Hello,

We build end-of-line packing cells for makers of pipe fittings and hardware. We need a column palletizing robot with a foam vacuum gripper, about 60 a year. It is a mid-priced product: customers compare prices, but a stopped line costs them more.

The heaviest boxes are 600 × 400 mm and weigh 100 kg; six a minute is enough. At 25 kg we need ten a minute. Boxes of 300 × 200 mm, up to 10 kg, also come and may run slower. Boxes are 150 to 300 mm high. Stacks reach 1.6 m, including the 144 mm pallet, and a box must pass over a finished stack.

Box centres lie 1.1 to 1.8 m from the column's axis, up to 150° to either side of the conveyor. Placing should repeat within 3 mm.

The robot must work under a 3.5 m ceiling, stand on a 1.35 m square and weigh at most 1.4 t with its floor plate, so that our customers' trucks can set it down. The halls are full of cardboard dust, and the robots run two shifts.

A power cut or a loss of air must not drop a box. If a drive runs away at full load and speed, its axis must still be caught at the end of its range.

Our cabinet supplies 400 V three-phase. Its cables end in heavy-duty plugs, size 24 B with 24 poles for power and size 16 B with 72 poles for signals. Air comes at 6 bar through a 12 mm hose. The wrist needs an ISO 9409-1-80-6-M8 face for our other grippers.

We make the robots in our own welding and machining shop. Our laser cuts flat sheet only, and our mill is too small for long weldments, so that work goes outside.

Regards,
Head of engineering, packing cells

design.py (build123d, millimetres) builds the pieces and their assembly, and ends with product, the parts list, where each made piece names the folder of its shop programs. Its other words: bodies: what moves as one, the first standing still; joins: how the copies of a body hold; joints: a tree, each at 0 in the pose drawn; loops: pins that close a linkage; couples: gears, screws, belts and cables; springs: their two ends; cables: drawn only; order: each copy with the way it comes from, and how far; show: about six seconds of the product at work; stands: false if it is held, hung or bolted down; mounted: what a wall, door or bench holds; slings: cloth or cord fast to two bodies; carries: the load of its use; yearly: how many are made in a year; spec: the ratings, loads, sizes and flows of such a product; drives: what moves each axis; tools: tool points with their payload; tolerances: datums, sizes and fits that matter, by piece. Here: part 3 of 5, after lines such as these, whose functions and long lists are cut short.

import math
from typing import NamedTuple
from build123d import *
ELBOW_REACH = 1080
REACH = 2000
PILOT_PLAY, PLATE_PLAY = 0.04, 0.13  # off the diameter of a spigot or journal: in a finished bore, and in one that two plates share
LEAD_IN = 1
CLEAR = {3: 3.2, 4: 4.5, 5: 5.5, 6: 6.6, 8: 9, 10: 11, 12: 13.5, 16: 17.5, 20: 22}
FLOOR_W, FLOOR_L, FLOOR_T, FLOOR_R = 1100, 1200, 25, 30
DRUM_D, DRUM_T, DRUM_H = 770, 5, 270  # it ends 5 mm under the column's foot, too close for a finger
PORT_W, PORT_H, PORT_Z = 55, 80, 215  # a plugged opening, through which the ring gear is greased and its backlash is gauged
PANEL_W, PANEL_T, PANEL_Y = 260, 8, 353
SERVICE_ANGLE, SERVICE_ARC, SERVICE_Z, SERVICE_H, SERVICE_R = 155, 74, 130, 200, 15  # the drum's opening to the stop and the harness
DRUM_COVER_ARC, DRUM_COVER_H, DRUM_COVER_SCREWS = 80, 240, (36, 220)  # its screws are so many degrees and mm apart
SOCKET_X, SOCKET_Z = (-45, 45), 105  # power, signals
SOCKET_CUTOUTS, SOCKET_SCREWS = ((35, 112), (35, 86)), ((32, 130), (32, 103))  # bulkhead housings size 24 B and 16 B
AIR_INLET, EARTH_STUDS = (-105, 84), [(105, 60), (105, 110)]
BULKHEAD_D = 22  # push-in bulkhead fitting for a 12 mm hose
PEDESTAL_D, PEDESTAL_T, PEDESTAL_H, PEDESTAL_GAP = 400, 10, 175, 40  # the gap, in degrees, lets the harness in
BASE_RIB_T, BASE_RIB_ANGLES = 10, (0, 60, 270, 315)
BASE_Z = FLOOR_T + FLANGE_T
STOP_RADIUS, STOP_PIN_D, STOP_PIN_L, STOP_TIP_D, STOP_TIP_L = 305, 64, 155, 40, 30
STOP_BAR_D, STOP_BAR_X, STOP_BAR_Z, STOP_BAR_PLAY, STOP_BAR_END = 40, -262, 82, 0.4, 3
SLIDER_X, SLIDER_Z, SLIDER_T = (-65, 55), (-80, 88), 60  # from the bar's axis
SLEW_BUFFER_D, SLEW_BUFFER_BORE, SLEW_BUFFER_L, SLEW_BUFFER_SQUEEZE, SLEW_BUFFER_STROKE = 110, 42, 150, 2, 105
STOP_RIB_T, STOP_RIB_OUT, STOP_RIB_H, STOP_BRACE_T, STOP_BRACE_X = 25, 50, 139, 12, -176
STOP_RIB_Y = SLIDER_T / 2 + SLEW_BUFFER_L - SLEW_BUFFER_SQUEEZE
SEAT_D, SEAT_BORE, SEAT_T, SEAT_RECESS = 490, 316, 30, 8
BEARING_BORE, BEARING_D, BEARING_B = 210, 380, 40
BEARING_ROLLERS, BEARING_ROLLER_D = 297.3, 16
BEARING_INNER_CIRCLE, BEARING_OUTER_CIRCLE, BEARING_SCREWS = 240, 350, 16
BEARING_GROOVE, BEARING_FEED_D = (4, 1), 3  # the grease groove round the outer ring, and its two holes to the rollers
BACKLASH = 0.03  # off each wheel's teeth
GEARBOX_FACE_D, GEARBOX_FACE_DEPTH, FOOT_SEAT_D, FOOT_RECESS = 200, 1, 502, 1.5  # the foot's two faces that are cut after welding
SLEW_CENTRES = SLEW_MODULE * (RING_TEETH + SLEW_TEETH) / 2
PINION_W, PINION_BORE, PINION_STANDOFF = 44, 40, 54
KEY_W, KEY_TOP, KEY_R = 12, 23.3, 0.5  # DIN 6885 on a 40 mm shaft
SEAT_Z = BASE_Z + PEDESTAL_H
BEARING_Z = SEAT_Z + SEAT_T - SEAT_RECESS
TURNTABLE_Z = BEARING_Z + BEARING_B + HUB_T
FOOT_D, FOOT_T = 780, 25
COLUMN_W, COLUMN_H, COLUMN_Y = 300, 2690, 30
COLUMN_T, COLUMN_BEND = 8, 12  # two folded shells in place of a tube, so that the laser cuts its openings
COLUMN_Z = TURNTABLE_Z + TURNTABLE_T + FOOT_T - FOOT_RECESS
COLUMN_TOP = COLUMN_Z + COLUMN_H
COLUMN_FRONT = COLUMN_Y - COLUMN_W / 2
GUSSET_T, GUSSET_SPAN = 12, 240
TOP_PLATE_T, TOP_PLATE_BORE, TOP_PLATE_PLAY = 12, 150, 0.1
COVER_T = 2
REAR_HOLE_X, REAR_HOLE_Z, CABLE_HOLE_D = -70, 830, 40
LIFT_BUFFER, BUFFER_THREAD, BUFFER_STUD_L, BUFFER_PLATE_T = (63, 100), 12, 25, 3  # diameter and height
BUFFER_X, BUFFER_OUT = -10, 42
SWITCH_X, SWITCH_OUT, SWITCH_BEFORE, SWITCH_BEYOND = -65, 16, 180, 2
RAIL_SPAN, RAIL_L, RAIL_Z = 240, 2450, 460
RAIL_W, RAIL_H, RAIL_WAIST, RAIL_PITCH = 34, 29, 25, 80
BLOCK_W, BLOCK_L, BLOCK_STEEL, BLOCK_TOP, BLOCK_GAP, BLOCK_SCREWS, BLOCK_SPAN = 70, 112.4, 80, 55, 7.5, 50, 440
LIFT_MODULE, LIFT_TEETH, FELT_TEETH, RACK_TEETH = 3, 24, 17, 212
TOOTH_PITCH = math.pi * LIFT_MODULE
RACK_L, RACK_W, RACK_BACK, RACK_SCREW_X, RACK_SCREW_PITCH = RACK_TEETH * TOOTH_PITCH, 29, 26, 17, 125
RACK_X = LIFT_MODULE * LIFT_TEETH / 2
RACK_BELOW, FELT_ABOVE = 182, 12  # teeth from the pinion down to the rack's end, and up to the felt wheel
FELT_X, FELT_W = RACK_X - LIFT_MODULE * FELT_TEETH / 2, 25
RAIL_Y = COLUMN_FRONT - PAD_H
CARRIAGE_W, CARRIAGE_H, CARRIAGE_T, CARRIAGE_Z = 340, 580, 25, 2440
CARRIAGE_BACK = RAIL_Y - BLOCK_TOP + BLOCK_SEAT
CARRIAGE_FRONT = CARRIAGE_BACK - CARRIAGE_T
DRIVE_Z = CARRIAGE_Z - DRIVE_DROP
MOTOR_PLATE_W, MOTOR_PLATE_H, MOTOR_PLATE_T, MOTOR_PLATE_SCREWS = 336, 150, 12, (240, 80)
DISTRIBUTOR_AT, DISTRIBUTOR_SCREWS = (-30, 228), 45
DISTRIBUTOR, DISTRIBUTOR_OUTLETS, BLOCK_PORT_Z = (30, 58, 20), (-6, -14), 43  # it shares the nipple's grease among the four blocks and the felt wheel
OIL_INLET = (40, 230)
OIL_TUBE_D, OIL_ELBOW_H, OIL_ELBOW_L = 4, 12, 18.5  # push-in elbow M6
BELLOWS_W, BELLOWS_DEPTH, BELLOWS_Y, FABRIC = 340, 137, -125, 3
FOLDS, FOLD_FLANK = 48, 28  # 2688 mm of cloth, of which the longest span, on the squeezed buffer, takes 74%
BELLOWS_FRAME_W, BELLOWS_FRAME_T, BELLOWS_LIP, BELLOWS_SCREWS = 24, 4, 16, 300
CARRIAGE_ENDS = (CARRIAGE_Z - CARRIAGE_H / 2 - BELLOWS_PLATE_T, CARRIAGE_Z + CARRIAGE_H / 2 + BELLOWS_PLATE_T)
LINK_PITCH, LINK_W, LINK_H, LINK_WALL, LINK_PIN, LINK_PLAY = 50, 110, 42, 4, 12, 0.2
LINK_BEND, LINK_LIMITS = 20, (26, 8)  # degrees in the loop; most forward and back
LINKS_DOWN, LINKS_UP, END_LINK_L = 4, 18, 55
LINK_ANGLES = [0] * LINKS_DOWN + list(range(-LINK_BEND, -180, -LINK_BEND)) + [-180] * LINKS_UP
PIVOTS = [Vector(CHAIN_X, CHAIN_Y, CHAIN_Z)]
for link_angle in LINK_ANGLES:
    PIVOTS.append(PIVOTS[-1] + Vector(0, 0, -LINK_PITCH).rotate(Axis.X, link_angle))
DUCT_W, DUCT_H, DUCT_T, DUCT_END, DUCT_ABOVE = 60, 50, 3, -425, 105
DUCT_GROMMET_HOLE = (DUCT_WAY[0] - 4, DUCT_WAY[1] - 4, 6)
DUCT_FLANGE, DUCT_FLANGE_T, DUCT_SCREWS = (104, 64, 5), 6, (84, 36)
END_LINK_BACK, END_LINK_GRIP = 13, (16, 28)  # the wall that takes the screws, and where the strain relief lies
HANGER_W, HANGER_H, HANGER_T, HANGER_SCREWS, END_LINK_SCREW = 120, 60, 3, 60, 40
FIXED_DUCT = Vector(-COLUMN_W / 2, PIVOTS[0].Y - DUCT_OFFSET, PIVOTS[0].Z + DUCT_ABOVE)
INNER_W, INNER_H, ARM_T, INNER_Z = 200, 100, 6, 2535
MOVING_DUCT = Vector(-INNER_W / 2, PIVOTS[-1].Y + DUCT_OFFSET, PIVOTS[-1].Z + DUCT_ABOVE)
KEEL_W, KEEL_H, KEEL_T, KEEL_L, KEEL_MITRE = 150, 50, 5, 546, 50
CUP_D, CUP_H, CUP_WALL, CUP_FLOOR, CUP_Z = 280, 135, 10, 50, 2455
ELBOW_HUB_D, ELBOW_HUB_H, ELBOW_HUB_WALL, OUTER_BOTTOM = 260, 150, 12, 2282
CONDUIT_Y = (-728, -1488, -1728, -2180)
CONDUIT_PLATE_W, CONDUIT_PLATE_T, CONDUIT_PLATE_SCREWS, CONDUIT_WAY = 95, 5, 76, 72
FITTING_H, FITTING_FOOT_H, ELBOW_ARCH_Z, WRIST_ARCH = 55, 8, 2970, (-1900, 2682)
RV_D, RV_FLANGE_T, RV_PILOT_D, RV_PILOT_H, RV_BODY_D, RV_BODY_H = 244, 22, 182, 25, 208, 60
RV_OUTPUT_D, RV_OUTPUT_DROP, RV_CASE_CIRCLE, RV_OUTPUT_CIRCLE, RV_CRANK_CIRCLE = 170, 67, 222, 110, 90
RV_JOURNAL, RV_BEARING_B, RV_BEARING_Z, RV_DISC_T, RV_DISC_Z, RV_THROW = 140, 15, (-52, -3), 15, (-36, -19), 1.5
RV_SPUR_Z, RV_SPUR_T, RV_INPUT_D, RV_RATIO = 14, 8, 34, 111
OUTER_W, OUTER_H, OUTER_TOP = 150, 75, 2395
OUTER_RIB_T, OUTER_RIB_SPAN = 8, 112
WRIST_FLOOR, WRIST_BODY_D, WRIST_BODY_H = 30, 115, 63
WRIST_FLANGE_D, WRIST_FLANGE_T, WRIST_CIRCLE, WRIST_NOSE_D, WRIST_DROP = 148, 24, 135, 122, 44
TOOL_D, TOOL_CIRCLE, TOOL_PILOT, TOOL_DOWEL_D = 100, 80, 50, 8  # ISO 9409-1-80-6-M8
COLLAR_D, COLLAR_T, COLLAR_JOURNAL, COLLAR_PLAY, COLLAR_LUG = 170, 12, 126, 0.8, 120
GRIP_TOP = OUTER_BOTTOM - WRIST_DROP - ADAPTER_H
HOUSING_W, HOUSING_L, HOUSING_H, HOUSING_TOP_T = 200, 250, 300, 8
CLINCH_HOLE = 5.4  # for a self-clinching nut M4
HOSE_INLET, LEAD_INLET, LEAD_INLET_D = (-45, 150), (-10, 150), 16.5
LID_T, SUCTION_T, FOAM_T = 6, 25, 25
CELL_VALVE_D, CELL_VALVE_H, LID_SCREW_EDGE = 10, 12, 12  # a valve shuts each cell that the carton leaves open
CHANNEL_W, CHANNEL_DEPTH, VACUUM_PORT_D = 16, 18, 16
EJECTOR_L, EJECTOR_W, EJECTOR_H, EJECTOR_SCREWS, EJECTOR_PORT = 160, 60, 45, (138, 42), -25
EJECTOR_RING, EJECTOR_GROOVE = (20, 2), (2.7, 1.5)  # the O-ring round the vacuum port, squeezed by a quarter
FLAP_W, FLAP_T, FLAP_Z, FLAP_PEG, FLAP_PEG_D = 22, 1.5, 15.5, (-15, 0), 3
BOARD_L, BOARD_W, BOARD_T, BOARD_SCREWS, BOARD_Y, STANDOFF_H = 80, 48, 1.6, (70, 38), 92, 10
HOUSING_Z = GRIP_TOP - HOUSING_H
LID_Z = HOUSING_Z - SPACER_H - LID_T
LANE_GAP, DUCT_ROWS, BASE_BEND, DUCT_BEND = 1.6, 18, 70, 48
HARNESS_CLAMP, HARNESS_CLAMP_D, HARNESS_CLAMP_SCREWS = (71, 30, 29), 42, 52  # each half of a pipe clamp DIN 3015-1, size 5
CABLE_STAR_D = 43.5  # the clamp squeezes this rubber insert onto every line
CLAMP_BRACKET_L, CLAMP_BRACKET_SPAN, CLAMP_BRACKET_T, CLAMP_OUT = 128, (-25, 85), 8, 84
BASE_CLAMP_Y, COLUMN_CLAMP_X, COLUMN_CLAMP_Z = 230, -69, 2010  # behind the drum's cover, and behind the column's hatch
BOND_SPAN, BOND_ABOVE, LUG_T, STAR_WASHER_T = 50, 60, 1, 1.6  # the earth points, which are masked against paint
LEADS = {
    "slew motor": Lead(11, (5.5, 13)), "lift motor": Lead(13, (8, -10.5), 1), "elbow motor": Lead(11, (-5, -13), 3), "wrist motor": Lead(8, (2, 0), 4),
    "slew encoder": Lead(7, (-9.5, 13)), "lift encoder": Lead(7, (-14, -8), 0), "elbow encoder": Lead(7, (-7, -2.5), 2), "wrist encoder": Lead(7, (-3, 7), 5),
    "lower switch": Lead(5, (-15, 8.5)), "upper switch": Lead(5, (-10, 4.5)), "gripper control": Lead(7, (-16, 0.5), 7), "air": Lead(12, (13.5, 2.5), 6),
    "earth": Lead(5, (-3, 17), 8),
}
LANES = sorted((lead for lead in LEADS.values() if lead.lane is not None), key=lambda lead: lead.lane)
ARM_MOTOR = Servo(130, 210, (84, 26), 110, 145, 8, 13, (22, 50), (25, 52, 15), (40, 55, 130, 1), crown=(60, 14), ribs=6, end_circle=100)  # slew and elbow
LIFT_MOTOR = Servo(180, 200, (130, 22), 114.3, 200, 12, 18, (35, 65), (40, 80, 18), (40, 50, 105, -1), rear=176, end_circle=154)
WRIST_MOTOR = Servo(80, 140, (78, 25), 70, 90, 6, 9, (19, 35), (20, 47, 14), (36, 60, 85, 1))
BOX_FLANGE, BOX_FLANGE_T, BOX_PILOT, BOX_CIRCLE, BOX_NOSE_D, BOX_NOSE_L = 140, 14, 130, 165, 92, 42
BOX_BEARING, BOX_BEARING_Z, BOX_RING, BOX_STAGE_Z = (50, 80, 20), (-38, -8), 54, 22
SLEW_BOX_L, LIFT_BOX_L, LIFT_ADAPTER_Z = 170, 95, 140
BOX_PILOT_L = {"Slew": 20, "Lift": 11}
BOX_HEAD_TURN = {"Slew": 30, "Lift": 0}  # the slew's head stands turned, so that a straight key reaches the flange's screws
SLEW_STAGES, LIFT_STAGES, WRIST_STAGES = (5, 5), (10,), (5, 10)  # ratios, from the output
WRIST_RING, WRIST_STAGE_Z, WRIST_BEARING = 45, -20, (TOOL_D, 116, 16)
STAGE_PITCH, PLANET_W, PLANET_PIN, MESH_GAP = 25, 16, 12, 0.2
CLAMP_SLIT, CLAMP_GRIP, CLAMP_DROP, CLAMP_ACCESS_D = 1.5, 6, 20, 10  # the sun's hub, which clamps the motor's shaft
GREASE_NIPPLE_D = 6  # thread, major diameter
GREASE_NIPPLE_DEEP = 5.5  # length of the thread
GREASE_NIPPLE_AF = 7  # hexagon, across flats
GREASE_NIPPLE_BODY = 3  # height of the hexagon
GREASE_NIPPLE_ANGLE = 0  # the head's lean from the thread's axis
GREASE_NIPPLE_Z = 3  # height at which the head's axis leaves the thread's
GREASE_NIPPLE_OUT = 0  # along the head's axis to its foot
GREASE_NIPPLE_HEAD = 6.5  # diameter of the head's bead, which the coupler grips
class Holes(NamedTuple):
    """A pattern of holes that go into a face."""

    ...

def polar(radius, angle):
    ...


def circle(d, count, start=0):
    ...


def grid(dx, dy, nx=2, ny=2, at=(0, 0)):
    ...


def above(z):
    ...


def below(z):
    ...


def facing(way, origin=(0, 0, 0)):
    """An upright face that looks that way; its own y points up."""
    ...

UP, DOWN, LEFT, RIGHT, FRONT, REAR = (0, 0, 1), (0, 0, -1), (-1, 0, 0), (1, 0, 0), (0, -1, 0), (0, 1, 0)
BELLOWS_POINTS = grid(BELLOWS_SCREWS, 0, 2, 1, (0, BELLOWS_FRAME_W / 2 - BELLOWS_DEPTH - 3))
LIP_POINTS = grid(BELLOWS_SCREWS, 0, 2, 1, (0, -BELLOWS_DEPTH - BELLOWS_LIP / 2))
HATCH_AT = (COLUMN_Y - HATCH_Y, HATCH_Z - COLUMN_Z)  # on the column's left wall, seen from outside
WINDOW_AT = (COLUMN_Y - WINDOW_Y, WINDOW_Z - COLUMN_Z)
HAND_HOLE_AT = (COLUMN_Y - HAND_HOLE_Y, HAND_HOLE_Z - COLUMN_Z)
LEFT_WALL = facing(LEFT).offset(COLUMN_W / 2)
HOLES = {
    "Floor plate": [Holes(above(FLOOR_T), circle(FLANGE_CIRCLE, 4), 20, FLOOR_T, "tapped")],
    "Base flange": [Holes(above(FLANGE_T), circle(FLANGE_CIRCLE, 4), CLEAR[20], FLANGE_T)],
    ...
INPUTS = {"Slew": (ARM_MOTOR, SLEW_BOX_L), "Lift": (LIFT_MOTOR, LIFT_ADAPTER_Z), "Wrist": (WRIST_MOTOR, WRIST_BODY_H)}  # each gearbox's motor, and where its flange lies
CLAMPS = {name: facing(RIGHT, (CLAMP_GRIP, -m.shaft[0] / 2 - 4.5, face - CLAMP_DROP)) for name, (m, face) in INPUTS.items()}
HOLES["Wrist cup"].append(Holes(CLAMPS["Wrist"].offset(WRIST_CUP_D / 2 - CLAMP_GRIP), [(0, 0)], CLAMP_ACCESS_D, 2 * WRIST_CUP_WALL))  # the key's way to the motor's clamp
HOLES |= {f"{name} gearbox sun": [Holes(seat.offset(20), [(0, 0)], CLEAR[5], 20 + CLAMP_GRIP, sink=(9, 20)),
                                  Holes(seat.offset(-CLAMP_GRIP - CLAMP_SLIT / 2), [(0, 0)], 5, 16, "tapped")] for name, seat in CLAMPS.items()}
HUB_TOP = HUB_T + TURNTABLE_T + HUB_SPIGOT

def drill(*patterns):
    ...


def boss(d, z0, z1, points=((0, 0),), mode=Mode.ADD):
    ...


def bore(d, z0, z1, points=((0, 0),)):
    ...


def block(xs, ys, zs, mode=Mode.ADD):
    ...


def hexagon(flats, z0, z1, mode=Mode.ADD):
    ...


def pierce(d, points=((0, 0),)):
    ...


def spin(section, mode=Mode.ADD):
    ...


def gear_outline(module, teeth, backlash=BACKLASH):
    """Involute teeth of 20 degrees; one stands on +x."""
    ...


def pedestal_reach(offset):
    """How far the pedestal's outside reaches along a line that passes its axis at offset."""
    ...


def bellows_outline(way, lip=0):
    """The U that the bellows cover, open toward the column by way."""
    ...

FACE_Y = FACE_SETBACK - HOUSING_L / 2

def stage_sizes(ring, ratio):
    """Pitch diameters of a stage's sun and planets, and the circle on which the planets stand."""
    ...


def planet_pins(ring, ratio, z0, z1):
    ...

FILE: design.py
def clamp_access(name):
    return Holes(CLAMPS[name].offset(BOX_FLANGE), [(0, 0)], CLAMP_ACCESS_D, BOX_FLANGE)


def gearbox_case(name, length, stages):
    journal, seat, width = BOX_BEARING
    chamber, pilot = BOX_STAGE_Z + STAGE_PITCH * len(stages) - 6, -BOX_PILOT_L[name]
    with BuildPart() as case:
        with BuildSketch():
            RectangleRounded(BOX_FLANGE, BOX_FLANGE, 10, -BOX_HEAD_TURN[name])
        extrude(amount=BOX_FLANGE_T)
        with BuildSketch(above(length)):
            RectangleRounded(ARM_MOTOR.frame, ARM_MOTOR.frame, 10)
        extrude(amount=-45)
        spin([(0, length), (0, -BOX_NOSE_L), (BOX_NOSE_D, -BOX_NOSE_L, 2), (BOX_NOSE_D, pilot), (BOX_PILOT - PILOT_PLAY, pilot, LEAD_IN),
              (BOX_PILOT - PILOT_PLAY, 0), (BOX_PILOT - 4, 0), (BOX_PILOT - 4, length)])
        bore(journal + 1, -BOX_NOSE_L, length)
        for z in BOX_BEARING_Z:
            bore(seat, z, z + width)
        bore(2 * BOX_RING, BOX_BEARING_Z[1] + width, chamber)
        bore(INPUTS[name][0].shaft[0] + 20, chamber, length)
        bore(96, chamber + 6, length)
        bore(ARM_MOTOR.pilot, length - 6, length)
        drill(*HOLES[f"{name} gearbox case"], clamp_access(name))
    return case.part


def make_lift_gearbox_adapter():
    with BuildPart() as adapter:
        for frame, z in ((ARM_MOTOR.frame, LIFT_BOX_L), (LIFT_MOTOR.frame, LIFT_ADAPTER_Z - LIFT_MOTOR.flange)):
            with BuildSketch(above(z)):
                RectangleRounded(frame, frame, frame / 10)
            extrude(amount=LIFT_ADAPTER_Z - z)
        bore(96, LIFT_BOX_L, LIFT_ADAPTER_Z)
        bore(LIFT_MOTOR.pilot, LIFT_ADAPTER_Z - 6, LIFT_ADAPTER_Z)
        drill(*HOLES["Lift gearbox adapter"], clamp_access("Lift"))
    return adapter.part


def gearbox_shaft(ratio):
    end = 2 - PINION_STANDOFF - PINION_W
    with BuildPart() as shaft:
        spin([(0, -PINION_STANDOFF), (0, end), (PINION_BORE - 0.02, end, LEAD_IN), (PINION_BORE - 0.02, -PINION_STANDOFF)])
        block((0, KEY_TOP - KEY_R), (0.01 - KEY_W / 2, KEY_W / 2 - 0.01), (end + 2, -PINION_STANDOFF - 2))
        boss(BOX_BEARING[0] - PILOT_PLAY, -PINION_STANDOFF, BOX_STAGE_Z - 9)
        boss(2 * BOX_RING - 14, BOX_STAGE_Z - 9, BOX_STAGE_Z - 1)
        planet_pins(BOX_RING, ratio, BOX_STAGE_Z - 1, BOX_STAGE_Z + PLANET_W)
        drill(*HOLES["Gearbox shaft"])
    return shaft.part


def planet(ring, ratio):
    with BuildPart() as wheel:
        d = stage_sizes(ring, ratio)[1] - 2 * MESH_GAP
        spin([(PLANET_PIN, 0), (d, 0, 1), (d, PLANET_W, 1), (PLANET_PIN, PLANET_W)])
    return wheel.part


def first_carrier(ring, stages, z):
    """The input stage's carrier, with the output stage's sun."""
    with BuildPart() as carrier:
        boss(stage_sizes(ring, stages[0])[0], z, z + PLANET_W + 2)
        boss(2 * ring - 14, z + PLANET_W + 2, z + STAGE_PITCH - 1)
        planet_pins(ring, stages[1], z + STAGE_PITCH - 1, z + STAGE_PITCH + PLANET_W)
    return carrier.part


def keyed_socket(m, face):
    """The bore for the shaft of a motor whose flange lies at face."""
    bore(m.shaft[0], face - m.shaft[1], face)
    block((0, m.shaft[0] / 2 + m.key[1] + 0.3), (-m.key[0] / 2, m.key[0] / 2), (face - m.shaft[1], face), Mode.SUBTRACT)


def sun_shaft(name, ring, stages, z):
    (m, face), z = INPUTS[name], z + STAGE_PITCH * (len(stages) - 1)
    with BuildPart() as sun:
        boss(stage_sizes(ring, stages[-1])[0], z, z + PLANET_W + 2)
        boss(m.shaft[0] + 18, z + PLANET_W + 2, face - 8)
        keyed_socket(m, face)
        block((-CLAMP_SLIT / 2, CLAMP_SLIT / 2), (-m.frame, 0), (face - m.shaft[1], face), Mode.SUBTRACT)
        drill(*HOLES[f"{name} gearbox sun"])
    return sun.part


def make_wrist_gearbox_case():
    nose = 4 - WRIST_DROP
    with BuildPart() as case:
        spin([(0, WRIST_BODY_H), (0, nose), (WRIST_NOSE_D, nose, 1), (WRIST_NOSE_D, -WRIST_FLANGE_T), (WRIST_FLANGE_D, -WRIST_FLANGE_T, 1), (WRIST_FLANGE_D, 0),
              (WRIST_BODY_D - PILOT_PLAY, 0), (WRIST_BODY_D - PILOT_PLAY, WRIST_BODY_H, LEAD_IN)])
        bore(TOOL_D + 1, nose, WRIST_STAGE_Z - 1)
        bore(WRIST_BEARING[1], nose + 2, nose + 2 + WRIST_BEARING[2])
        bore(2 * WRIST_RING, nose, WRIST_STAGE_Z + STAGE_PITCH + PLANET_W + 3)
        bore(46, nose, WRIST_BODY_H)
        bore(WRIST_MOTOR.pilot, WRIST_BODY_H - 6, WRIST_BODY_H)
        drill(*HOLES["Wrist gearbox case"], clamp_access("Wrist"))
    return case.part


def make_wrist_gearbox_flange():
    with BuildPart() as flange:
        spin([(0, WRIST_STAGE_Z - 2), (0, -WRIST_DROP), (TOOL_D - PILOT_PLAY, -WRIST_DROP, LEAD_IN), (TOOL_D - PILOT_PLAY, WRIST_STAGE_Z - 2)])
        planet_pins(WRIST_RING, WRIST_STAGES[0], WRIST_STAGE_Z - 2, WRIST_STAGE_Z + PLANET_W)
        drill(*HOLES["Wrist gearbox flange"])
        chamfer(flange.edges().filter_by(GeomType.CIRCLE).filter_by(lambda e: abs(e.radius - TOOL_PILOT / 2) < 0.01).sort_by(Axis.Z)[0], LEAD_IN)
    return flange.part


# ======== Bought: cycloidal reducer

RV_CRANKS, RV_PILLARS = circle(RV_CRANK_CIRCLE, 3), circle(RV_CRANK_CIRCLE + 6, 3, 60)


def make_reducer_case():
    with BuildPart() as case:
        spin([(RV_OUTPUT_D, -RV_BODY_H), (RV_BODY_D, -RV_BODY_H, 2), (RV_BODY_D, -RV_FLANGE_T), (RV_D, -RV_FLANGE_T, 1), (RV_D, 0),
              (RV_PILOT_D - PILOT_PLAY, 0), (RV_PILOT_D - PILOT_PLAY, RV_PILOT_H, LEAD_IN), (RV_OUTPUT_D, RV_PILOT_H),
              (RV_OUTPUT_D, RV_BEARING_Z[1]), (RV_OUTPUT_D - 8, RV_BEARING_Z[1]),  # the ring of pins
              (RV_OUTPUT_D - 8, RV_BEARING_Z[0] + RV_BEARING_B), (RV_OUTPUT_D, RV_BEARING_Z[0] + RV_BEARING_B)])
        drill(*HOLES["Reducer case"])
    return case.part


def make_reducer_carrier():
    low, high = RV_BEARING_Z[0] + RV_BEARING_B, RV_BEARING_Z[1]
    with BuildPart() as carrier:
        spin([(0, -RV_BODY_H - 1), (0, -RV_OUTPUT_DROP), (RV_OUTPUT_D - PILOT_PLAY, -RV_OUTPUT_DROP, LEAD_IN), (RV_OUTPUT_D - PILOT_PLAY, -RV_BODY_H - 1)])
        boss(RV_JOURNAL - PILOT_PLAY, -RV_BODY_H - 1, low)
        boss(26, low, high, RV_PILLARS)
        boss(RV_JOURNAL - PILOT_PLAY, high, high + RV_BEARING_B)
        bore(RV_INPUT_D + 4, high, high + RV_BEARING_B)
        bore(20, low - 8, high + RV_BEARING_B, RV_CRANKS)
        drill(*HOLES["Reducer carrier"])
    return carrier.part


def make_reducer_crankshaft():
    with BuildPart() as crank:
        boss(20, RV_BEARING_Z[0] + RV_BEARING_B - 8, RV_SPUR_Z)
        for side, z in zip((1, -1), RV_DISC_Z):
            boss(30, z, z + RV_DISC_T, [(side * RV_THROW, 0)])
        boss(RV_CRANK_CIRCLE - RV_INPUT_D - 2 * MESH_GAP, RV_SPUR_Z, RV_SPUR_Z + RV_SPUR_T)
    return crank.part


def make_reducer_disc():
    with BuildPart() as disc:
        with BuildSketch():
            rim = RV_OUTPUT_D - 9 - 2 * RV_THROW
            Circle(rim / 2)
            pierce(8, circle(rim + 2, 39))  # 39 lobes
            pierce(30, RV_CRANKS)
            pierce(32, RV_PILLARS)
            pierce(RV_INPUT_D)
        extrude(amount=RV_DISC_T)
    return disc.part


def make_reducer_input_gear():
    with BuildPart() as gear:
        boss(RV_INPUT_D, RV_BEARING_Z[1], CUP_FLOOR - 8)
        keyed_socket(ARM_MOTOR, CUP_FLOOR)
        bore(CLEAR[ARM_MOTOR.screw], RV_BEARING_Z[1], CUP_FLOOR)
    return gear.part


def make_reducer_seal():
    with BuildPart() as seal:
        spin([(RV_JOURNAL + 2, 0), (RV_OUTPUT_D + 0.4, 0), (RV_OUTPUT_D + 0.4, 7), (RV_OUTPUT_D - 4, 7), (RV_OUTPUT_D - 4, 2), (RV_JOURNAL + 6, 2),
              (RV_JOURNAL + 4, 6), (RV_JOURNAL - 1.2, 6), (RV_JOURNAL - 1.2, 4.5)])  # its lip presses on the journal
    return seal.part


# ======== Bought: slew bearing, rails, rack


def make_slew_bearing_outer_ring():
    track, vee, mid = BEARING_ROLLERS + 0.5, BEARING_ROLLER_D / math.sqrt(2), BEARING_B / 2
    with BuildPart() as ring:
        spin([(track, 0), (BEARING_D, 0, 2), (BEARING_D, BEARING_B, 2), (track, BEARING_B), (track, mid + vee), (track + 2 * vee, mid), (track, mid - vee)])
        root, sides = BEARING_D - 2 * BEARING_GROOVE[1], (mid - BEARING_GROOVE[0] / 2, mid + BEARING_GROOVE[0] / 2)
        spin([(root, sides[0]), (BEARING_D, sides[0]), (BEARING_D, sides[1]), (root, sides[1])], Mode.SUBTRACT)
        feed = facing((*polar(1, 180 / BEARING_SCREWS), 0), (0, 0, mid)).offset(BEARING_D / 2)
        drill(*HOLES["Slew bearing outer ring"], Holes(feed, [(0, 0)], BEARING_FEED_D, BEARING_D))
    return ring.part


def make_slew_bearing_inner_ring():
    track, vee, mid = BEARING_ROLLERS - 0.5, BEARING_ROLLER_D / math.sqrt(2), BEARING_B / 2
    with BuildPart() as ring:
        spin([(BEARING_BORE, 0, 2), (track, 0), (track, mid - vee), (BEARING_ROLLERS, mid - vee), (BEARING_ROLLERS + 2 * vee, mid),
              (BEARING_ROLLERS, mid + vee), (track, mid + vee), (track, BEARING_B), (BEARING_BORE, BEARING_B, 2)])
        drill(*HOLES["Slew bearing inner ring"])
    return ring.part


def rail_section(play):
    w, n, h = RAIL_W / 2 + play, RAIL_WAIST / 2 + play, RAIL_H
    half = [(w, -play), (w, 0.45 * h), (n, 0.58 * h), (n, 0.68 * h), (w, 0.8 * h), (w, 0.95 * h + play), (w - 0.05 * h, h + play)]
    with BuildSketch(Plane.YZ) as section:
        Polygon(*half, *[(-y, z) for y, z in reversed(half)], align=None)
    return section.sketch


def make_rail():
    with BuildPart() as rail:
        extrude(rail_section(0), RAIL_L / 2, both=True)
        drill(*HOLES["Rail"])
    return rail.part


def make_rail_block():
    with BuildPart() as runner:
        block((-BLOCK_STEEL / 2, BLOCK_STEEL / 2), (-BLOCK_W / 2, BLOCK_W / 2), (BLOCK_GAP, BLOCK_TOP))
        chamfer(runner.edges().filter_by(Axis.X).group_by(Axis.Z)[-1], 1)
        block((-BLOCK_L / 2, BLOCK_L / 2), (1 - BLOCK_W / 2, BLOCK_W / 2 - 1), (BLOCK_GAP, BLOCK_TOP - 2.5))  # end caps and wipers
        extrude(rail_section(0.15), BLOCK_L, both=True, mode=Mode.SUBTRACT)
        drill(*HOLES["Rail block"])
    return runner.part


def make_rack():
    """Its pitch line is the x axis, and its teeth point to +y."""
    slope, half = math.tan(math.radians(20)), (TOOTH_PITCH / 2 - BACKLASH) / 2
    flank = [(half + 1.25 * LIFT_MODULE * slope, -1.25 * LIFT_MODULE), (half - LIFT_MODULE * slope, LIFT_MODULE)]
    tooth = flank + [(-x, y) for x, y in reversed(flank)]
    end = RACK_L / 2 - 0.2
    with BuildPart() as rack:
        with BuildSketch():
            teeth = [(RACK_L / 2 - (k + 0.5) * TOOTH_PITCH + x, y) for k in range(RACK_TEETH) for x, y in tooth]
            Polygon((-end, -RACK_BACK), (end, -RACK_BACK), (end, flank[0][1]), *teeth, (-end, flank[0][1]), align=None)
        extrude(amount=RACK_W)
        drill(*HOLES["Rack"])
    return rack.part


FELT_STANDOFF = RAIL_Y - CARRIAGE_BACK - FELT_W - 2


def make_felt_wheel():
    with BuildPart() as wheel:
        extrude(gear_outline(LIFT_MODULE, FELT_TEETH, 0.3), FELT_W, UP)
        bore(12, 0, FELT_W)
    return wheel.part


def make_felt_wheel_stud():
    end = -FELT_STANDOFF - FELT_W
    with BuildPart() as stud:
        boss(10, 0, 14)
        hexagon(17, 0.2 - FELT_STANDOFF, 0)
        boss(11.9, end - 0.2, 0.2 - FELT_STANDOFF)
        boss(18, end - 3, end - 0.2)
        port = facing(REAR, (0, OIL_ELBOW_L, -OIL_ELBOW_H))
        with BuildSketch(port):
            Circle(4.5)
        extrude(amount=-OIL_ELBOW_L)
        drill(Holes(port, [(0, 0)], 2.5, OIL_ELBOW_L, sink=(OIL_TUBE_D, 10)), Holes(facing(REAR, (0, 6, end + FELT_W / 2)), [(0, 0)], 2.5, 6))
        bore(3, end + FELT_W / 2 - 2, 2 - OIL_ELBOW_H)  # the oil's way from the port into the felt
    return stud.part


# ======== Bought: bellows and cable chain


def bellows(height):
    rise = height / (2 * FOLDS)
    depth = math.sqrt(FOLD_FLANK**2 - rise**2)

    def section(k):
        w, d, z = BELLOWS_W / 2 - depth * (k % 2), depth * (k % 2) - BELLOWS_DEPTH, rise * k
        half = [(w, d), (w, 0), (w - FABRIC, 0), (w - FABRIC, d + FABRIC)]
        return Face(Wire.make_polygon([(x, y, z) for x, y in half + [(-x, y) for x, y in reversed(half)]]))

    with BuildPart() as folds:
        loft([section(k) for k in range(2 * FOLDS + 1)], ruled=True)
    return folds.part


def make_lower_bellows():
    return bellows(CARRIAGE_ENDS[0] - COLUMN_Z - 2 * BELLOWS_FRAME_T)


def make_upper_bellows():
    return bellows(COLUMN_TOP - CARRIAGE_ENDS[1] - 2 * BELLOWS_FRAME_T)


HOLES["Bellows frame"] = [Holes(above(BELLOWS_FRAME_T), BELLOWS_POINTS, 4, BELLOWS_FRAME_T, "tapped")]
HOLES["Bellows foot frame"] = [Holes(above(BELLOWS_FRAME_T), LIP_POINTS, CLEAR[4], BELLOWS_FRAME_T)]


def bellows_frame(name, lip):
    with BuildPart() as frame:
        with BuildSketch():
            bellows_outline(BELLOWS_DEPTH - BELLOWS_FRAME_W, lip)
        extrude(amount=BELLOWS_FRAME_T)
        drill(*HOLES[name])
    return frame.part


# A link hangs down from its eyes at z = 0; its pins lie one pitch lower, and it bends toward -y.
LINK_OUTER = (LINK_W / 2 - LINK_WALL, LINK_W / 2)
LINK_INNER = (LINK_OUTER[0] - LINK_PLAY - LINK_WALL, LINK_OUTER[0] - LINK_PLAY)
LINK_WEB = (LINK_H / 2 + 0.5 - LINK_PITCH, -LINK_H / 2 - 0.5)
LINK_SIDES = (-LINK_H / 2, LINK_H / 2)

HOLES["Chain fixed end"] = [Holes(facing(REAR).offset(LINK_H / 2), grid(HANGER_SCREWS, 0, 2, 1, (0, END_LINK_SCREW)), 6, END_LINK_BACK, "tapped")]
HOLES["Chain moving end"] = [Holes(facing(REAR).offset(LINK_H / 2), grid(HANGER_SCREWS, 0, 2, 1, (0, -END_LINK_SCREW)), 6, END_LINK_BACK, "tapped")]


def link_rounds(d, xs, z, mode=Mode.ADD):
    with Locations(*[Location((side * sum(xs) / 2, 0, z), (0, 90, 0)) for side in (-1, 1)]):
        Cylinder(d / 2, xs[1] - xs[0], mode=mode)


def link_cheeks(xs, zs):
    for side in (-1, 1):
        block([side * x for x in xs], LINK_SIDES, zs)


def link_eyes(to):
    link_cheeks(LINK_OUTER, (to, 0))
    link_rounds(LINK_H, LINK_OUTER, 0)
    link_rounds(LINK_PIN, LINK_OUTER, 0, Mode.SUBTRACT)


def link_pins(z, to):
    link_cheeks(LINK_INNER, (z, to))
    link_rounds(LINK_H, LINK_INNER, z)
    link_rounds(LINK_PIN - LINK_PLAY, (LINK_INNER[1], LINK_OUTER[1]), z)


def make_chain_link():
    inside = LINK_INNER[0] - LINK_PLAY
    with BuildPart() as link:
        link_cheeks((inside, LINK_OUTER[1]), LINK_WEB)
        link_eyes(LINK_WEB[0])
        link_pins(-LINK_PITCH, LINK_WEB[1])
        for side, limit in zip((-1, 1), LINK_LIMITS):  # the lids of two links meet, and so end the bend
            gap = LINK_H / 2 * math.tan(math.radians(limit / 2))
            block((-inside, inside), (side * (LINK_H / 2 - LINK_WALL), side * LINK_H / 2), (gap - LINK_PITCH, -gap))
    return link.part


def end_link_back(way):
    block((-LINK_W / 2, LINK_W / 2), (LINK_H / 2 - END_LINK_BACK, LINK_H / 2), (way * END_LINK_GRIP[1], way * END_LINK_L))
    for side, limit in zip((-1, 1), LINK_LIMITS):
        ys, gap = (side * (LINK_H / 2 - LINK_WALL), side * LINK_H / 2), LINK_H / 2 * math.tan(math.radians(limit / 2))
        block((LINK_PLAY - LINK_INNER[0], LINK_INNER[0] - LINK_PLAY), ys, (way * gap, way * END_LINK_SCREW))
        block((-LINK_W / 2, LINK_W / 2), ys, (way * END_LINK_GRIP[1], way * END_LINK_SCREW))


def make_chain_fixed_end():
    with BuildPart() as end:
        link_pins(0, END_LINK_L)
        end_link_back(1)
        drill(*HOLES["Chain fixed end"])
    return end.part


def make_chain_moving_end():
    with BuildPart() as end:
        link_eyes(-END_LINK_L)
        end_link_back(-1)
        drill(*HOLES["Chain moving end"])
    return end.part


def beside(lead, row=LANES):
    """How far a line lies from the middle of a row of lines."""
    k = row.index(lead)
    return (sum(other.d + LANE_GAP for other in row[:k]) - sum(other.d + LANE_GAP for other in row[k + 1:])) / 2


def make_chain_strain_relief():
    with BuildPart() as insert:
        block((-LINK_INNER[0], LINK_INNER[0]), (LINK_WALL - LINK_H / 2, LINK_H / 2 - LINK_WALL), END_LINK_GRIP)
        for lead in LANES:
            bore(lead.d, *END_LINK_GRIP, [(beside(lead), 0)])
            block((beside(lead) - 1, beside(lead) + 1), (-LINK_H, 0), END_LINK_GRIP, Mode.SUBTRACT)  # each line is pressed in through a slit
    return insert.part


# ======== Bought: fittings, sensors, air


def make_harness_clamp():
    with BuildPart() as half:
        Box(*HARNESS_CLAMP, align=(Align.CENTER, Align.CENTER, Align.MIN))
        fillet(half.edges().filter_by(Axis.Z), 4)
        Cylinder(HARNESS_CLAMP_D / 2, HARNESS_CLAMP[1], rotation=(90, 0, 0), mode=Mode.SUBTRACT)
        drill(*HOLES["Harness clamp"])
    return half.part


def make_cable_star():
    with BuildPart() as star:
        with BuildSketch():
            Circle(CABLE_STAR_D / 2)
            for lead in LEADS.values():
                pierce(lead.d, [lead.packed])
        extrude(amount=HARNESS_CLAMP[1] / 2, both=True)
    return star.part


LUG_SLEEVE_D, LUG_SLEEVE_L, LUG_BARREL_D = 6.7, 13.5, 5.6


def ring_terminal(hole, d, neck):
    with BuildPart() as terminal:
        boss(d, 0, LUG_T)
        block((0, neck + 0.3), (-2.4, 2.4), (0, LUG_T))
        with BuildSketch(facing(RIGHT, (neck, 0, LUG_BARREL_D / 2))):  # barrel and sleeve
            Circle(LUG_SLEEVE_D / 2)
            pierce(4)
        extrude(amount=LUG_SLEEVE_L)
        bore(hole, 0, LUG_T)
    return terminal.part


DISTRIBUTOR_PORTS = [facing((side, 0, 0), (side * DISTRIBUTOR[0] / 2, y, -OIL_ELBOW_H)) for side in (-1, 1) for y in DISTRIBUTOR_OUTLETS[::-1]]  # to the blocks
DISTRIBUTOR_PORTS += [facing(FRONT, (9, -DISTRIBUTOR[1] / 2, -OIL_ELBOW_H)),  # to the felt wheel, and from the nipple
                      facing(RIGHT, (DISTRIBUTOR[0] / 2, OIL_INLET[1] - DISTRIBUTOR_AT[1], -OIL_ELBOW_H))]


def make_grease_distributor():
    with BuildPart() as distributor:
        Box(*DISTRIBUTOR, align=(Align.CENTER, Align.CENTER, Align.MAX))
        drill(*HOLES["Grease distributor"], *[Holes(port, [(0, 0)], OIL_TUBE_D, 8) for port in DISTRIBUTOR_PORTS])
    return distributor.part


def make_oil_elbow():
    with BuildPart() as fitting:
        boss(6, -5, 0)
        hexagon(10, 0, 4)
        spin([(0, 4), (10.5, 4), (10.5, OIL_ELBOW_H + 5.25, 0.2), (0, OIL_ELBOW_H + 5.25)])
        mouth = facing(FRONT, (0, -OIL_ELBOW_L, OIL_ELBOW_H))
        with BuildSketch(mouth):
            Circle(5)
        extrude(amount=-OIL_ELBOW_L)
        drill(Holes(mouth, [(0, 0)], 2.5, OIL_ELBOW_L, sink=(OIL_TUBE_D, 15)))
        bore(2.8, -5, OIL_ELBOW_H + 2)
    return fitting.part


def make_port_plug():
    """An oval blanking grommet, bent round the drum's axis."""
    inside = DRUM_D - 2 * DRUM_T
    with BuildPart() as plug:
        for lip, small, large in ((3, inside - 4, inside), (0, inside, DRUM_D), (6, DRUM_D, DRUM_D + 4)):
            with BuildPart():
                with BuildSketch(facing(FRONT)):
                    SlotOverall(PORT_H + lip, PORT_W + lip, rotation=90)
                extrude(amount=DRUM_D)
                spin([(small, -PORT_H), (large, -PORT_H), (large, PORT_H), (small, PORT_H)], Mode.INTERSECT)
    return plug.part


def bulkhead_socket(cutout, screws, contacts, contact_d):
    half = cutout[1] / 2 - 3
    with BuildPart() as socket:
        with BuildSketch():
            RectangleRounded(43, screws[1] + 10, 4)
            pierce(CLEAR[4], grid(*screws))
        extrude(amount=4)
        with BuildSketch(above(4)):
            RectangleRounded(40, cutout[1] + 6, 4)
            RectangleRounded(34, cutout[1], 2, mode=Mode.SUBTRACT)
        extrude(amount=24)
        with BuildSketch(above(12)):
            RectangleRounded(57, screws[1] + 34, 6)
            RectangleRounded(49, screws[1] + 22, 2, mode=Mode.SUBTRACT)
            Rectangle(57, half, mode=Mode.SUBTRACT)
            with GridLocations(45, half + 10, 2, 2):
                Rectangle(6, 8)
        extrude(amount=10)
        block((-16, 16), (-half, half), (-16, 18))  # the contact insert, keyed by its one cut corner
        block((12, 16), (half - 4, half), (4, 18), Mode.SUBTRACT)
        bore(contact_d, 8, 18, contacts)
    return socket.part


def make_harness_socket():
    return bulkhead_socket(SOCKET_CUTOUTS[0], SOCKET_SCREWS[0], grid(12, 8, 2, 12), 3)


def make_signal_socket():
    return bulkhead_socket(SOCKET_CUTOUTS[1], SOCKET_SCREWS[1], grid(4.5, 5.5, 6, 12), 2)


def make_bulkhead_fitting():
    with BuildPart() as fitting:
        boss(BULKHEAD_D, -24, 0)
        hexagon(24, 0, 6)
        boss(21, 6, 22)
        bore(12, -24, 22)
    return fitting.part


ELBOW_FITTING_OUT, ELBOW_FITTING_DROP = 24, 40


def make_bulkhead_elbow():
    with BuildPart() as fitting:
        boss(BULKHEAD_D, -20, 0)
        hexagon(24, 0, 6)
        spin([(0, 6), (22, 6), (22, ELBOW_FITTING_OUT + 12, 4), (0, ELBOW_FITTING_OUT + 12)])
        with BuildSketch(facing(FRONT, (0, 0, ELBOW_FITTING_OUT))):
            Circle(10)
        extrude(amount=ELBOW_FITTING_DROP)
        drill(Holes(facing(FRONT, (0, -ELBOW_FITTING_DROP, ELBOW_FITTING_OUT)), [(0, 0)], 9, ELBOW_FITTING_DROP, sink=(12, 18)))
        bore(12, -20, ELBOW_FITTING_OUT + 6)
    return fitting.part


def lock_nut(d, flats, height):
    with BuildPart() as nut:
        hexagon(flats, -height, 0)
        bore(d, -height, 0)
    return nut.part


def conduit_fitting(d, thread, way):
    with BuildPart() as foot:
        spin([(way, -13, 2), (thread, -13, 1), (thread, 0), (d + 24, 0), (d + 24, FITTING_FOOT_H, 2), (way, FITTING_FOOT_H)])
    return foot.part


def conduit_cuff(d, thread, way):
    with BuildPart() as cuff:
        spin([(way, FITTING_FOOT_H), (d + 14, FITTING_FOOT_H), (d + 8, 16), (d + 6, FITTING_H, 1), (d + 0.5, FITTING_H), (d + 0.5, 18), (way, 18)])
    return cuff.part


def make_cover_gland():
    with BuildPart() as gland:  # M16 x 1.5
        spin([(0, -8), (16, -8), (16, 0), (15.2, 0), (15.2, 5.5), (21.2, 5.5), (21.2, 19), (15.2, 25), (0, 25)])
        hexagon(19, 0, 3.5)
        bore(LEADS["gripper control"].d, -8, 25)
    return gland.part


def make_duct_grommet():
    """The column's wall lies between z = 0 and -COLUMN_T."""
    w, h, r = DUCT_GROMMET_HOLE
    with BuildPart() as liner:
        for lip, z0, z1 in ((1.5, -COLUMN_T - 2, -COLUMN_T), (0, -COLUMN_T, 0), (1.5, 0, DUCT_FLANGE_T)):
            with BuildSketch(above(z0)):
                RectangleRounded(w + 2 * lip, h + 2 * lip, r + lip)
                RectangleRounded(w - 3, h - 3, r - 1.5, mode=Mode.SUBTRACT)
            extrude(amount=z1 - z0)
    return liner.part


def grommet(hole, wall, way):
    """The wall lies between z = 0 and -wall; without a way it is a blanking plug."""
    with BuildPart() as ring:
        spin([(way, 2.5), (way, -wall - 2), (hole, -wall - 2), (hole + 3, -wall), (hole, -wall), (hole, 0), (hole + 8, 0), (hole + 8, 2.5, 1.5)])
        if not way:
            bore(hole - 6, -wall - 2, 0)
    return ring.part


def buffer_stud(d, height):
    with BuildPart() as plate:
        boss(d, 0, BUFFER_PLATE_T)
        boss(BUFFER_THREAD, -BUFFER_STUD_L, 0)
    return plate.part


def buffer_rubber(d, height):
    with BuildPart() as rubber:
        spin([(0, BUFFER_PLATE_T), (d, BUFFER_PLATE_T), (d, height, 5), (0, height)])
    return rubber.part


def make_slew_buffer():
    with BuildPart() as spring:
        spin([(SLEW_BUFFER_BORE, 0), (SLEW_BUFFER_D, 0, 6), (SLEW_BUFFER_D, SLEW_BUFFER_L, 6), (SLEW_BUFFER_BORE, SLEW_BUFFER_L)])
    return spring.part


def make_limit_switch():
    with BuildPart() as switch:
        boss(18, -40, SWITCH_OUT)
        hexagon(24, 0, 4)
        boss(14, -75, -40)  # its M12 plug
    return switch.part


def make_grease_nipple():
    lean = math.radians(GREASE_NIPPLE_ANGLE)
    along = (math.sin(lean), 0, math.cos(lean))
    with BuildPart() as nipple:
        Cylinder(GREASE_NIPPLE_D / 2, GREASE_NIPPLE_DEEP, align=(Align.CENTER, Align.CENTER, Align.MAX))
        chamfer(nipple.edges().group_by(Axis.Z)[0], 0.6)
        with BuildSketch():
            RegularPolygon(GREASE_NIPPLE_AF / 2, 6, major_radius=False, rotation=30)  # a flat faces +x
        extrude(amount=GREASE_NIPPLE_BODY)
        with BuildSketch(Plane(origin=(0, 0, GREASE_NIPPLE_Z), x_dir=(along[2], 0, -along[0]), z_dir=(0, -1, 0))):  # half the head
            f = GREASE_NIPPLE_OUT
            Polygon((0, 0), (3, 0), (3, f), (2.45, f + 1.4), (2.45, f + 2.8), (GREASE_NIPPLE_HEAD / 2, f + 3.8), (GREASE_NIPPLE_HEAD / 2, f + 4.9), (1.6, f + 7.5), (0, f + 7.5), align=None)
        revolve(axis=Axis((0, 0, GREASE_NIPPLE_Z), along))
        with Locations(Plane(origin=(0, 0, GREASE_NIPPLE_Z), x_dir=(along[2], 0, -along[0]), z_dir=along).offset(GREASE_NIPPLE_OUT + 7.5)):
            Cylinder(1, 1, mode=Mode.SUBTRACT)
            with Locations((0, 0, -0.9)):
                Sphere(0.9)  # the ball that closes it
        with Locations((0, 0, -GREASE_NIPPLE_DEEP)):
            Cylinder(1.25, GREASE_NIPPLE_DEEP + GREASE_NIPPLE_Z, align=(Align.CENTER, Align.CENTER, Align.MIN), mode=Mode.SUBTRACT)
    return nipple.part


def o_ring(inside, cord):
    with BuildPart() as ring:
        Torus((inside + cord) / 2, cord / 2)
    return ring.part


def make_ejector():
    with BuildPart() as ejector:
        with BuildSketch():
            RectangleRounded(EJECTOR_L, EJECTOR_W, 4)
            pierce(CLEAR[5], grid(*EJECTOR_SCREWS))
        extrude(amount=EJECTOR_H)
        boss(21, EJECTOR_H, EJECTOR_H + 18, [(EJECTOR_PORT, 0)])  # push-in port
        boss(36, EJECTOR_H, EJECTOR_H + 90, [(42, 0)])  # silencer
        bore(12, EJECTOR_H / 2, EJECTOR_H + 18, [(EJECTOR_PORT, 0)])
        bore(20, EJECTOR_H / 2, EJECTOR_H + 90, [(42, 0)])
        bore(VACUUM_PORT_D, 0, EJECTOR_H / 2)
        with BuildSketch():
            Circle(EJECTOR_RING[0] / 2 + EJECTOR_GROOVE[0])
            pierce(EJECTOR_RING[0])
        extrude(amount=EJECTOR_GROOVE[1], mode=Mode.SUBTRACT)
        block((EJECTOR_PORT - 7, 53), (-FLAP_W / 2, FLAP_W / 2), (FLAP_Z, EJECTOR_H - FLAP_Z), Mode.SUBTRACT)  # the nozzles' chamber
        for d, z in ((FLAP_PEG_D, FLAP_Z), (2 * FLAP_PEG_D, FLAP_Z + FLAP_T)):
            boss(d, z, z + FLAP_T, [FLAP_PEG])
    return ejector.part


def make_ejector_flap():
    """The non-return valve: it lies on the vacuum port, and keeps the vacuum in when the air fails."""
    with BuildPart() as flap:
        with BuildSketch():
            with Locations((FLAP_PEG[0] / 2, 0)):
                SlotCenterToCenter(-FLAP_PEG[0], FLAP_W)
            pierce(FLAP_PEG_D, [FLAP_PEG])
        extrude(amount=FLAP_T)
    return flap.part


def make_ejector_valve():
    with BuildPart() as valve:
        block((-7.5, 7.5), (-24, 24), (0, 26))
        block((-7, 7), (-12, 12), (26, 52))  # coil
    return valve.part


def make_cell_valve():
    with BuildPart() as valve:
        spin([(3, -6), (6, -6, 0.5), (6, 0), (CELL_VALVE_D, 0), (CELL_VALVE_D, CELL_VALVE_H, 0.5), (3, CELL_VALVE_H)])
        hexagon(4, CELL_VALVE_H - 3, CELL_VALVE_H, Mode.SUBTRACT)
    return valve.part


def make_vacuum_switch():
    with BuildPart() as switch:
        block((-10, 10), (-15, 15), (0, 34))
        chamfer(switch.edges().group_by(Axis.Z)[-1], 2)
    return switch.part


# ======== Bought: fasteners


def cap_screw(d, length):
    head, key = {4: (7, 3), 5: (8.5, 4), 6: (10, 5), 8: (13, 6), 10: (16, 8), 12: (18, 10), 16: (24, 14)}[d]
    with BuildPart() as screw:  # ISO 4762
        spin([(0, d), (0, -length), (d, -length, 0.5), (d, 0), (head, 0), (head, d, d / 10)])
        hexagon(key, 0.45 * d, d, Mode.SUBTRACT)
    return screw.part


def button_screw(d, length):
    head, key = {3: (5.7, 2), 4: (7.6, 2.5), 5: (9.5, 3), 6: (10.5, 4), 8: (14, 5)}[d]
    with BuildPart() as screw:  # ISO 7380
        with BuildSketch(Plane.XZ):
            with BuildLine():
                rim, crown = (head / 2, 0.08 * d), (0.65 * key, 0.55 * d)
                Polyline(crown, (0, 0.55 * d), (0, -length), (d / 2 - 0.4, -length), (d / 2, 0.4 - length), (d / 2, 0), (head / 2, 0), rim)
                RadiusArc(crown, rim, 0.6 * head)
            make_face()
        revolve(axis=Axis.Z)
        hexagon(key, 0.2 * d, d, Mode.SUBTRACT)
    return screw.part


def hex_bolt(d, length):
    flats, height = {8: (13, 5.3), 10: (16, 6.4), 20: (30, 12.5)}[d]
    with BuildPart() as bolt:  # ISO 4017
        hexagon(flats, 0, height)
        spin([(flats, height), (1.2 * flats, height - 0.06 * flats), (1.2 * flats, height)], Mode.SUBTRACT)
        spin([(0, 0), (0, -length), (d, -length, 0.6), (d, 0)])
    return bolt.part


def make_earth_nut():
    with BuildPart() as nut:  # ISO 7040 M8
        hexagon(13, 0, 6.8)
        spin([(0, 6.8), (12.2, 6.8), (10.4, 9.2), (0, 9.2)])
        bore(8, 0, 9.2)
    return nut.part


def make_clinch_nut():
    with BuildPart() as nut:
        spin([(4, -0.9), (CLINCH_HOLE, -0.9), (CLINCH_HOLE, 0), (7.9, 0), (7.9, 2), (4, 2)])
    return nut.part


def washer(hole, d, thickness):
    with BuildPart() as ring:  # ISO 7089 and DIN 988
        boss(d, 0, thickness)
        bore(hole, 0, thickness)
    return ring.part


def star_washer(hole, d):
    with BuildPart() as ring:  # DIN 6798 A, as it stands when tightened
        with BuildSketch():
            Circle(d / 2)
            pierce(hole)
            with PolarLocations(d / 2, 12):
                Rectangle(3, 0.8, mode=Mode.SUBTRACT)
        extrude(amount=STAR_WASHER_T)
    return ring.part


def make_jack_nut():
    with BuildPart() as nut:  # ISO 4032 M8
        hexagon(13, 0, 6.8)
        bore(8, 0, 6.8)
    return nut.part


def dowel(d, length):
    with BuildPart() as pin:  # ISO 2338
        spin([(0, 0), (d, 0, d / 10), (d, length, d / 10), (0, length)])
    return pin.part


def make_standoff():
    with BuildPart() as standoff:
        hexagon(5.5, 0, STANDOFF_H)
        boss(3, -6, 0)
        bore(3, STANDOFF_H - 7, STANDOFF_H)
    return standoff.part


# ======== Where each copy stands


def at(x=0, y=0, z=0, turn=0):
    return Location((x, y, z), (0, 0, turn))


def on(way, *origin):
    return facing(way, origin).location


def along_column(x, y, z, way=UP):
    return Plane((x, y, z), way, FRONT).location


def spread(places, points, z=0):
    return [place * Pos(x, y, z) for place in places for x, y in points]


def seats(piece, pattern=0, grip=0, holes=None):
    """The places of the screws for a pattern of holes, grip above the face or down in their counterbores."""
    h = HOLES[holes or piece][pattern]
    return spread([place * h.face.location for place in PLACES[piece]], h.points, grip - (h.sink[1] if h.sink else 0))


def servo_places(name, m, flanges, turns):
    cases = [flange * Rot(0, 0, turn) for flange, turn in zip(flanges, turns)]
    return {
        f"{name} case": cases,
        f"{name} stator": flanges,
        f"{name} rotor": flanges,
        f"{name} bearing": [flange * Pos(0, 0, z) for flange in flanges for z in m.bearing_z],
        f"{name} brake": [flange * Pos(0, 0, m.brake_z) for flange in flanges],
        f"{name} encoder": [flange * Pos(0, 0, m.length) for flange in flanges],
        f"{name} screw": spread(flanges, circle(m.circle, 4, 45), m.flange),
        f"{name} label": [case * on((0, m.label[3], 0), 0, m.label[3] * m.frame / 2, m.label[2]) for case in cases],
        **({f"{name} end screw": spread(cases, circle(m.end_circle, 4, 45), m.length)} if m.end_circle else {}),
    }


def planet_places(place, ring, ratio, z):
    return spread([place], circle(stage_sizes(ring, ratio)[2], 3), z)


COLUMN = at(0, COLUMN_Y, COLUMN_Z)
COLUMN_LEFT = COLUMN * LEFT_WALL.location
PANEL = on(REAR, 0, PANEL_Y + PANEL_T, BASE_Z)
CARRIAGE = on(FRONT, 0, CARRIAGE_BACK, CARRIAGE_Z)
SLEW_BOX = at(0, SLEW_CENTRES, COLUMN_Z - GEARBOX_FACE_DEPTH)
SLEW_HEAD = SLEW_BOX * at(turn=BOX_HEAD_TURN["Slew"])
STOP_BAR = on(FRONT, STOP_BAR_X, 0, BASE_Z + STOP_BAR_Z)
LIFT_BOX = on(FRONT, 0, CARRIAGE_FRONT - MOTOR_PLATE_T, DRIVE_Z)
ELBOW = at(0, -ELBOW_REACH, CUP_Z)
WRIST = at(0, -REACH, OUTER_BOTTOM)
HOUSING = at(0, -REACH, HOUSING_Z)
HOUSING_FACE = HOUSING * on(FRONT, 0, FACE_Y, 0)
EJECTOR = at(0, -REACH, LID_Z + LID_T)
BOARD = at(0, BOARD_Y - REACH, GRIP_TOP - HOUSING_TOP_T) * below(-STANDOFF_H).location
INNER_TOP, INNER_BOTTOM = INNER_Z + INNER_H / 2, INNER_Z - INNER_H / 2
KEEL = at(0, CARRIAGE_FRONT, INNER_BOTTOM - KEEL_H / 2, -90)
RACK_Z = DRIVE_Z - RACK_BELOW * TOOTH_PITCH + RACK_L / 2
FELT = on(FRONT, FELT_X, CARRIAGE_BACK, DRIVE_Z + FELT_ABOVE * TOOTH_PITCH)
CONDUIT_FEET = [at(0, y, z + CONDUIT_PLATE_T) for y, z in zip(CONDUIT_Y, (INNER_TOP, OUTER_TOP, OUTER_TOP, GRIP_TOP + COLLAR_T))]
UNDER_PLATE = Pos(0, 0, -CONDUIT_PLATE_T)
SHAFT_ENDS = [box * below(-PINION_STANDOFF - PINION_W).location for box in (SLEW_BOX, LIFT_BOX)]
BASE_BUNDLE, BUNDLE = Vector(0, BASE_CLAMP_Y, BASE_Z + CLAMP_OUT), Vector(COLUMN_CLAMP_X, COLUMN_FRONT + COLUMN_W - COLUMN_T - CLAMP_OUT, COLUMN_CLAMP_Z)
FLIP = Rot(180, 0, 0)
GLAND = HOUSING_FACE * Pos(*LEAD_INLET, -COVER_T) * FLIP
EARTH = [stud * FLIP for stud in spread([PANEL], EARTH_STUDS, -PANEL_T)]
OUTER_RIB_ROOT = math.sqrt(ELBOW_HUB_D**2 - (OUTER_RIB_SPAN - OUTER_RIB_T) ** 2) / 2

PLACES = {
    "Floor plate": [at()],
    "Base flange": [at(z=FLOOR_T)],
    "Drum": [at(z=BASE_Z)],
    "Port plug": [at(z=BASE_Z + PORT_Z)],
    "Socket panel": [PANEL * Pos(0, 0, -PANEL_T)],
    "Pedestal": [at(z=BASE_Z)],
    "Base rib": [at(turn=a) * on(FRONT, PEDESTAL_D / 2, BASE_RIB_T / 2, BASE_Z) for a in BASE_RIB_ANGLES],
    "Stop rib": [STOP_BAR * Pos(0, 0, z) for z in (-STOP_RIB_Y - STOP_RIB_T, STOP_RIB_Y)],
    "Stop brace": [on((s, 0, 0), STOP_BRACE_X - STOP_BRACE_T * (s > 0), s * pedestal_reach(STOP_BRACE_X), BASE_Z) for s in (1, -1)],
    "Stop bar": [STOP_BAR],
    "Stop slider": [STOP_BAR * Pos(0, 0, -SLIDER_T / 2)],
    "Slew buffer": [STOP_BAR * turn * Pos(0, 0, (SLIDER_T - SLEW_BUFFER_SQUEEZE) / 2) for turn in (FLIP, Rot())],
    "Drum cover": [at(z=BASE_Z + SERVICE_Z - DRUM_COVER_H / 2, turn=SERVICE_ANGLE + 90)],
    "Bearing seat": [at(z=SEAT_Z)],
    "Harness socket": [PANEL * Pos(SOCKET_X[0], SOCKET_Z)],
    "Signal socket": [PANEL * Pos(SOCKET_X[1], SOCKET_Z)],
    "Air inlet": [PANEL * Pos(*AIR_INLET)],
    "Earth washer": EARTH,
    "Earth terminal": [stud * at(z=STAR_WASHER_T, turn=turn) for stud, turn in zip(EARTH, (150, 180))],
    "Earth nut": [stud * at(z=STAR_WASHER_T + LUG_T) for stud in EARTH],
    "Slew bearing outer ring": [at(z=BEARING_Z)],
    "Slew bearing inner ring": [at(z=BEARING_Z)],
    "Ring gear": [at(z=SEAT_Z + SEAT_T)],
    "Bearing hub": [at(z=BEARING_Z + BEARING_B)],
    "Turntable": [at(z=TURNTABLE_Z)],
    "Cable sleeve": [at(z=BEARING_Z + BEARING_B + HUB_TOP)],
    "Column foot": [at(z=COLUMN_Z - FOOT_T)],
    "Stop pin": [at(STOP_RADIUS, 0, COLUMN_Z)],
    "Left column shell": [COLUMN],
    "Right column shell": [COLUMN],
    "Gusset": [COLUMN * at(turn=a) * on(FRONT, COLUMN_W / 2, (s * GUSSET_SPAN + GUSSET_T) / 2, 0) for a in (0, 180) for s in (-1, 1)],
    "Column top plate": [at(0, COLUMN_Y, COLUMN_TOP - TOP_PLATE_T)],
    "Column cap": [at(0, COLUMN_Y, COLUMN_TOP)],
    "Buffer bracket": [at(BUFFER_X, COLUMN_FRONT, COLUMN_Z, -90), at(BUFFER_X, COLUMN_FRONT, COLUMN_TOP, -90) * FLIP],
    "Rail pad": [along_column(s * RAIL_SPAN / 2, COLUMN_FRONT, RAIL_Z + RAIL_L / 2, (0, 0, -s)) for s in (-1, 1)],
    "Rack pad": [along_column(RACK_X, COLUMN_FRONT, RACK_Z)],
    "Rail": [along_column(s * RAIL_SPAN / 2, RAIL_Y, RAIL_Z + RAIL_L / 2) for s in (-1, 1)],
    "Rack": [along_column(RACK_X, RAIL_Y, RACK_Z)],
    "Hatch cover": [COLUMN_LEFT * Pos(*HATCH_AT)],
    "Window flap": [COLUMN_LEFT * Pos(*WINDOW_AT)],
    "Window frame": [COLUMN_LEFT * Pos(*WINDOW_AT, COVER_T)],
    "Hand hole plug": [COLUMN_LEFT * Pos(*HAND_HOLE_AT)],
    "Column grommet": [on(REAR, REAR_HOLE_X, COLUMN_FRONT + COLUMN_W, REAR_HOLE_Z)],
    "Clamp bracket": [Plane((HARNESS_CLAMP[2], BASE_CLAMP_Y, BASE_Z), UP, RIGHT).location, on(LEFT, *BUNDLE) * Pos(-CLAMP_OUT, 0, -HARNESS_CLAMP[2] - CLAMP_BRACKET_T)],
    "Harness clamp": [clamp * turn for clamp in (Plane(BASE_BUNDLE, UP, LEFT).location, on(LEFT, *BUNDLE)) for turn in (FLIP, Rot())],
    "Cable star": [on(FRONT, *BASE_BUNDLE), at(*BUNDLE)],
    "Duct grommet": [on(LEFT, *FIXED_DUCT)],
    "Duct flange": [on(LEFT, *FIXED_DUCT), on(LEFT, *MOVING_DUCT)],
    "Fixed duct": [at(DUCT_END, FIXED_DUCT.Y, FIXED_DUCT.Z)],
    "Moving duct": [at(DUCT_END, MOVING_DUCT.Y, MOVING_DUCT.Z)],
    "Chain hanger": [on(FRONT, *PIVOTS[0]) * Pos(0, 0, -LINK_H / 2 - HANGER_T), on(FRONT, *PIVOTS[-1]) * Pos(0, 0, LINK_H / 2)],
    "Chain fixed end": [Location(PIVOTS[0])],
    "Chain link": [Location(pivot, (angle, 0, 0)) for pivot, angle in zip(PIVOTS, LINK_ANGLES)],
    "Chain moving end": [Location(PIVOTS[-1], (180, 0, 0))],
    "Chain strain relief": [Location(PIVOTS[0]), Location(PIVOTS[-1])],
    "Bellows foot frame": [at(0, BELLOWS_Y, COLUMN_Z)],
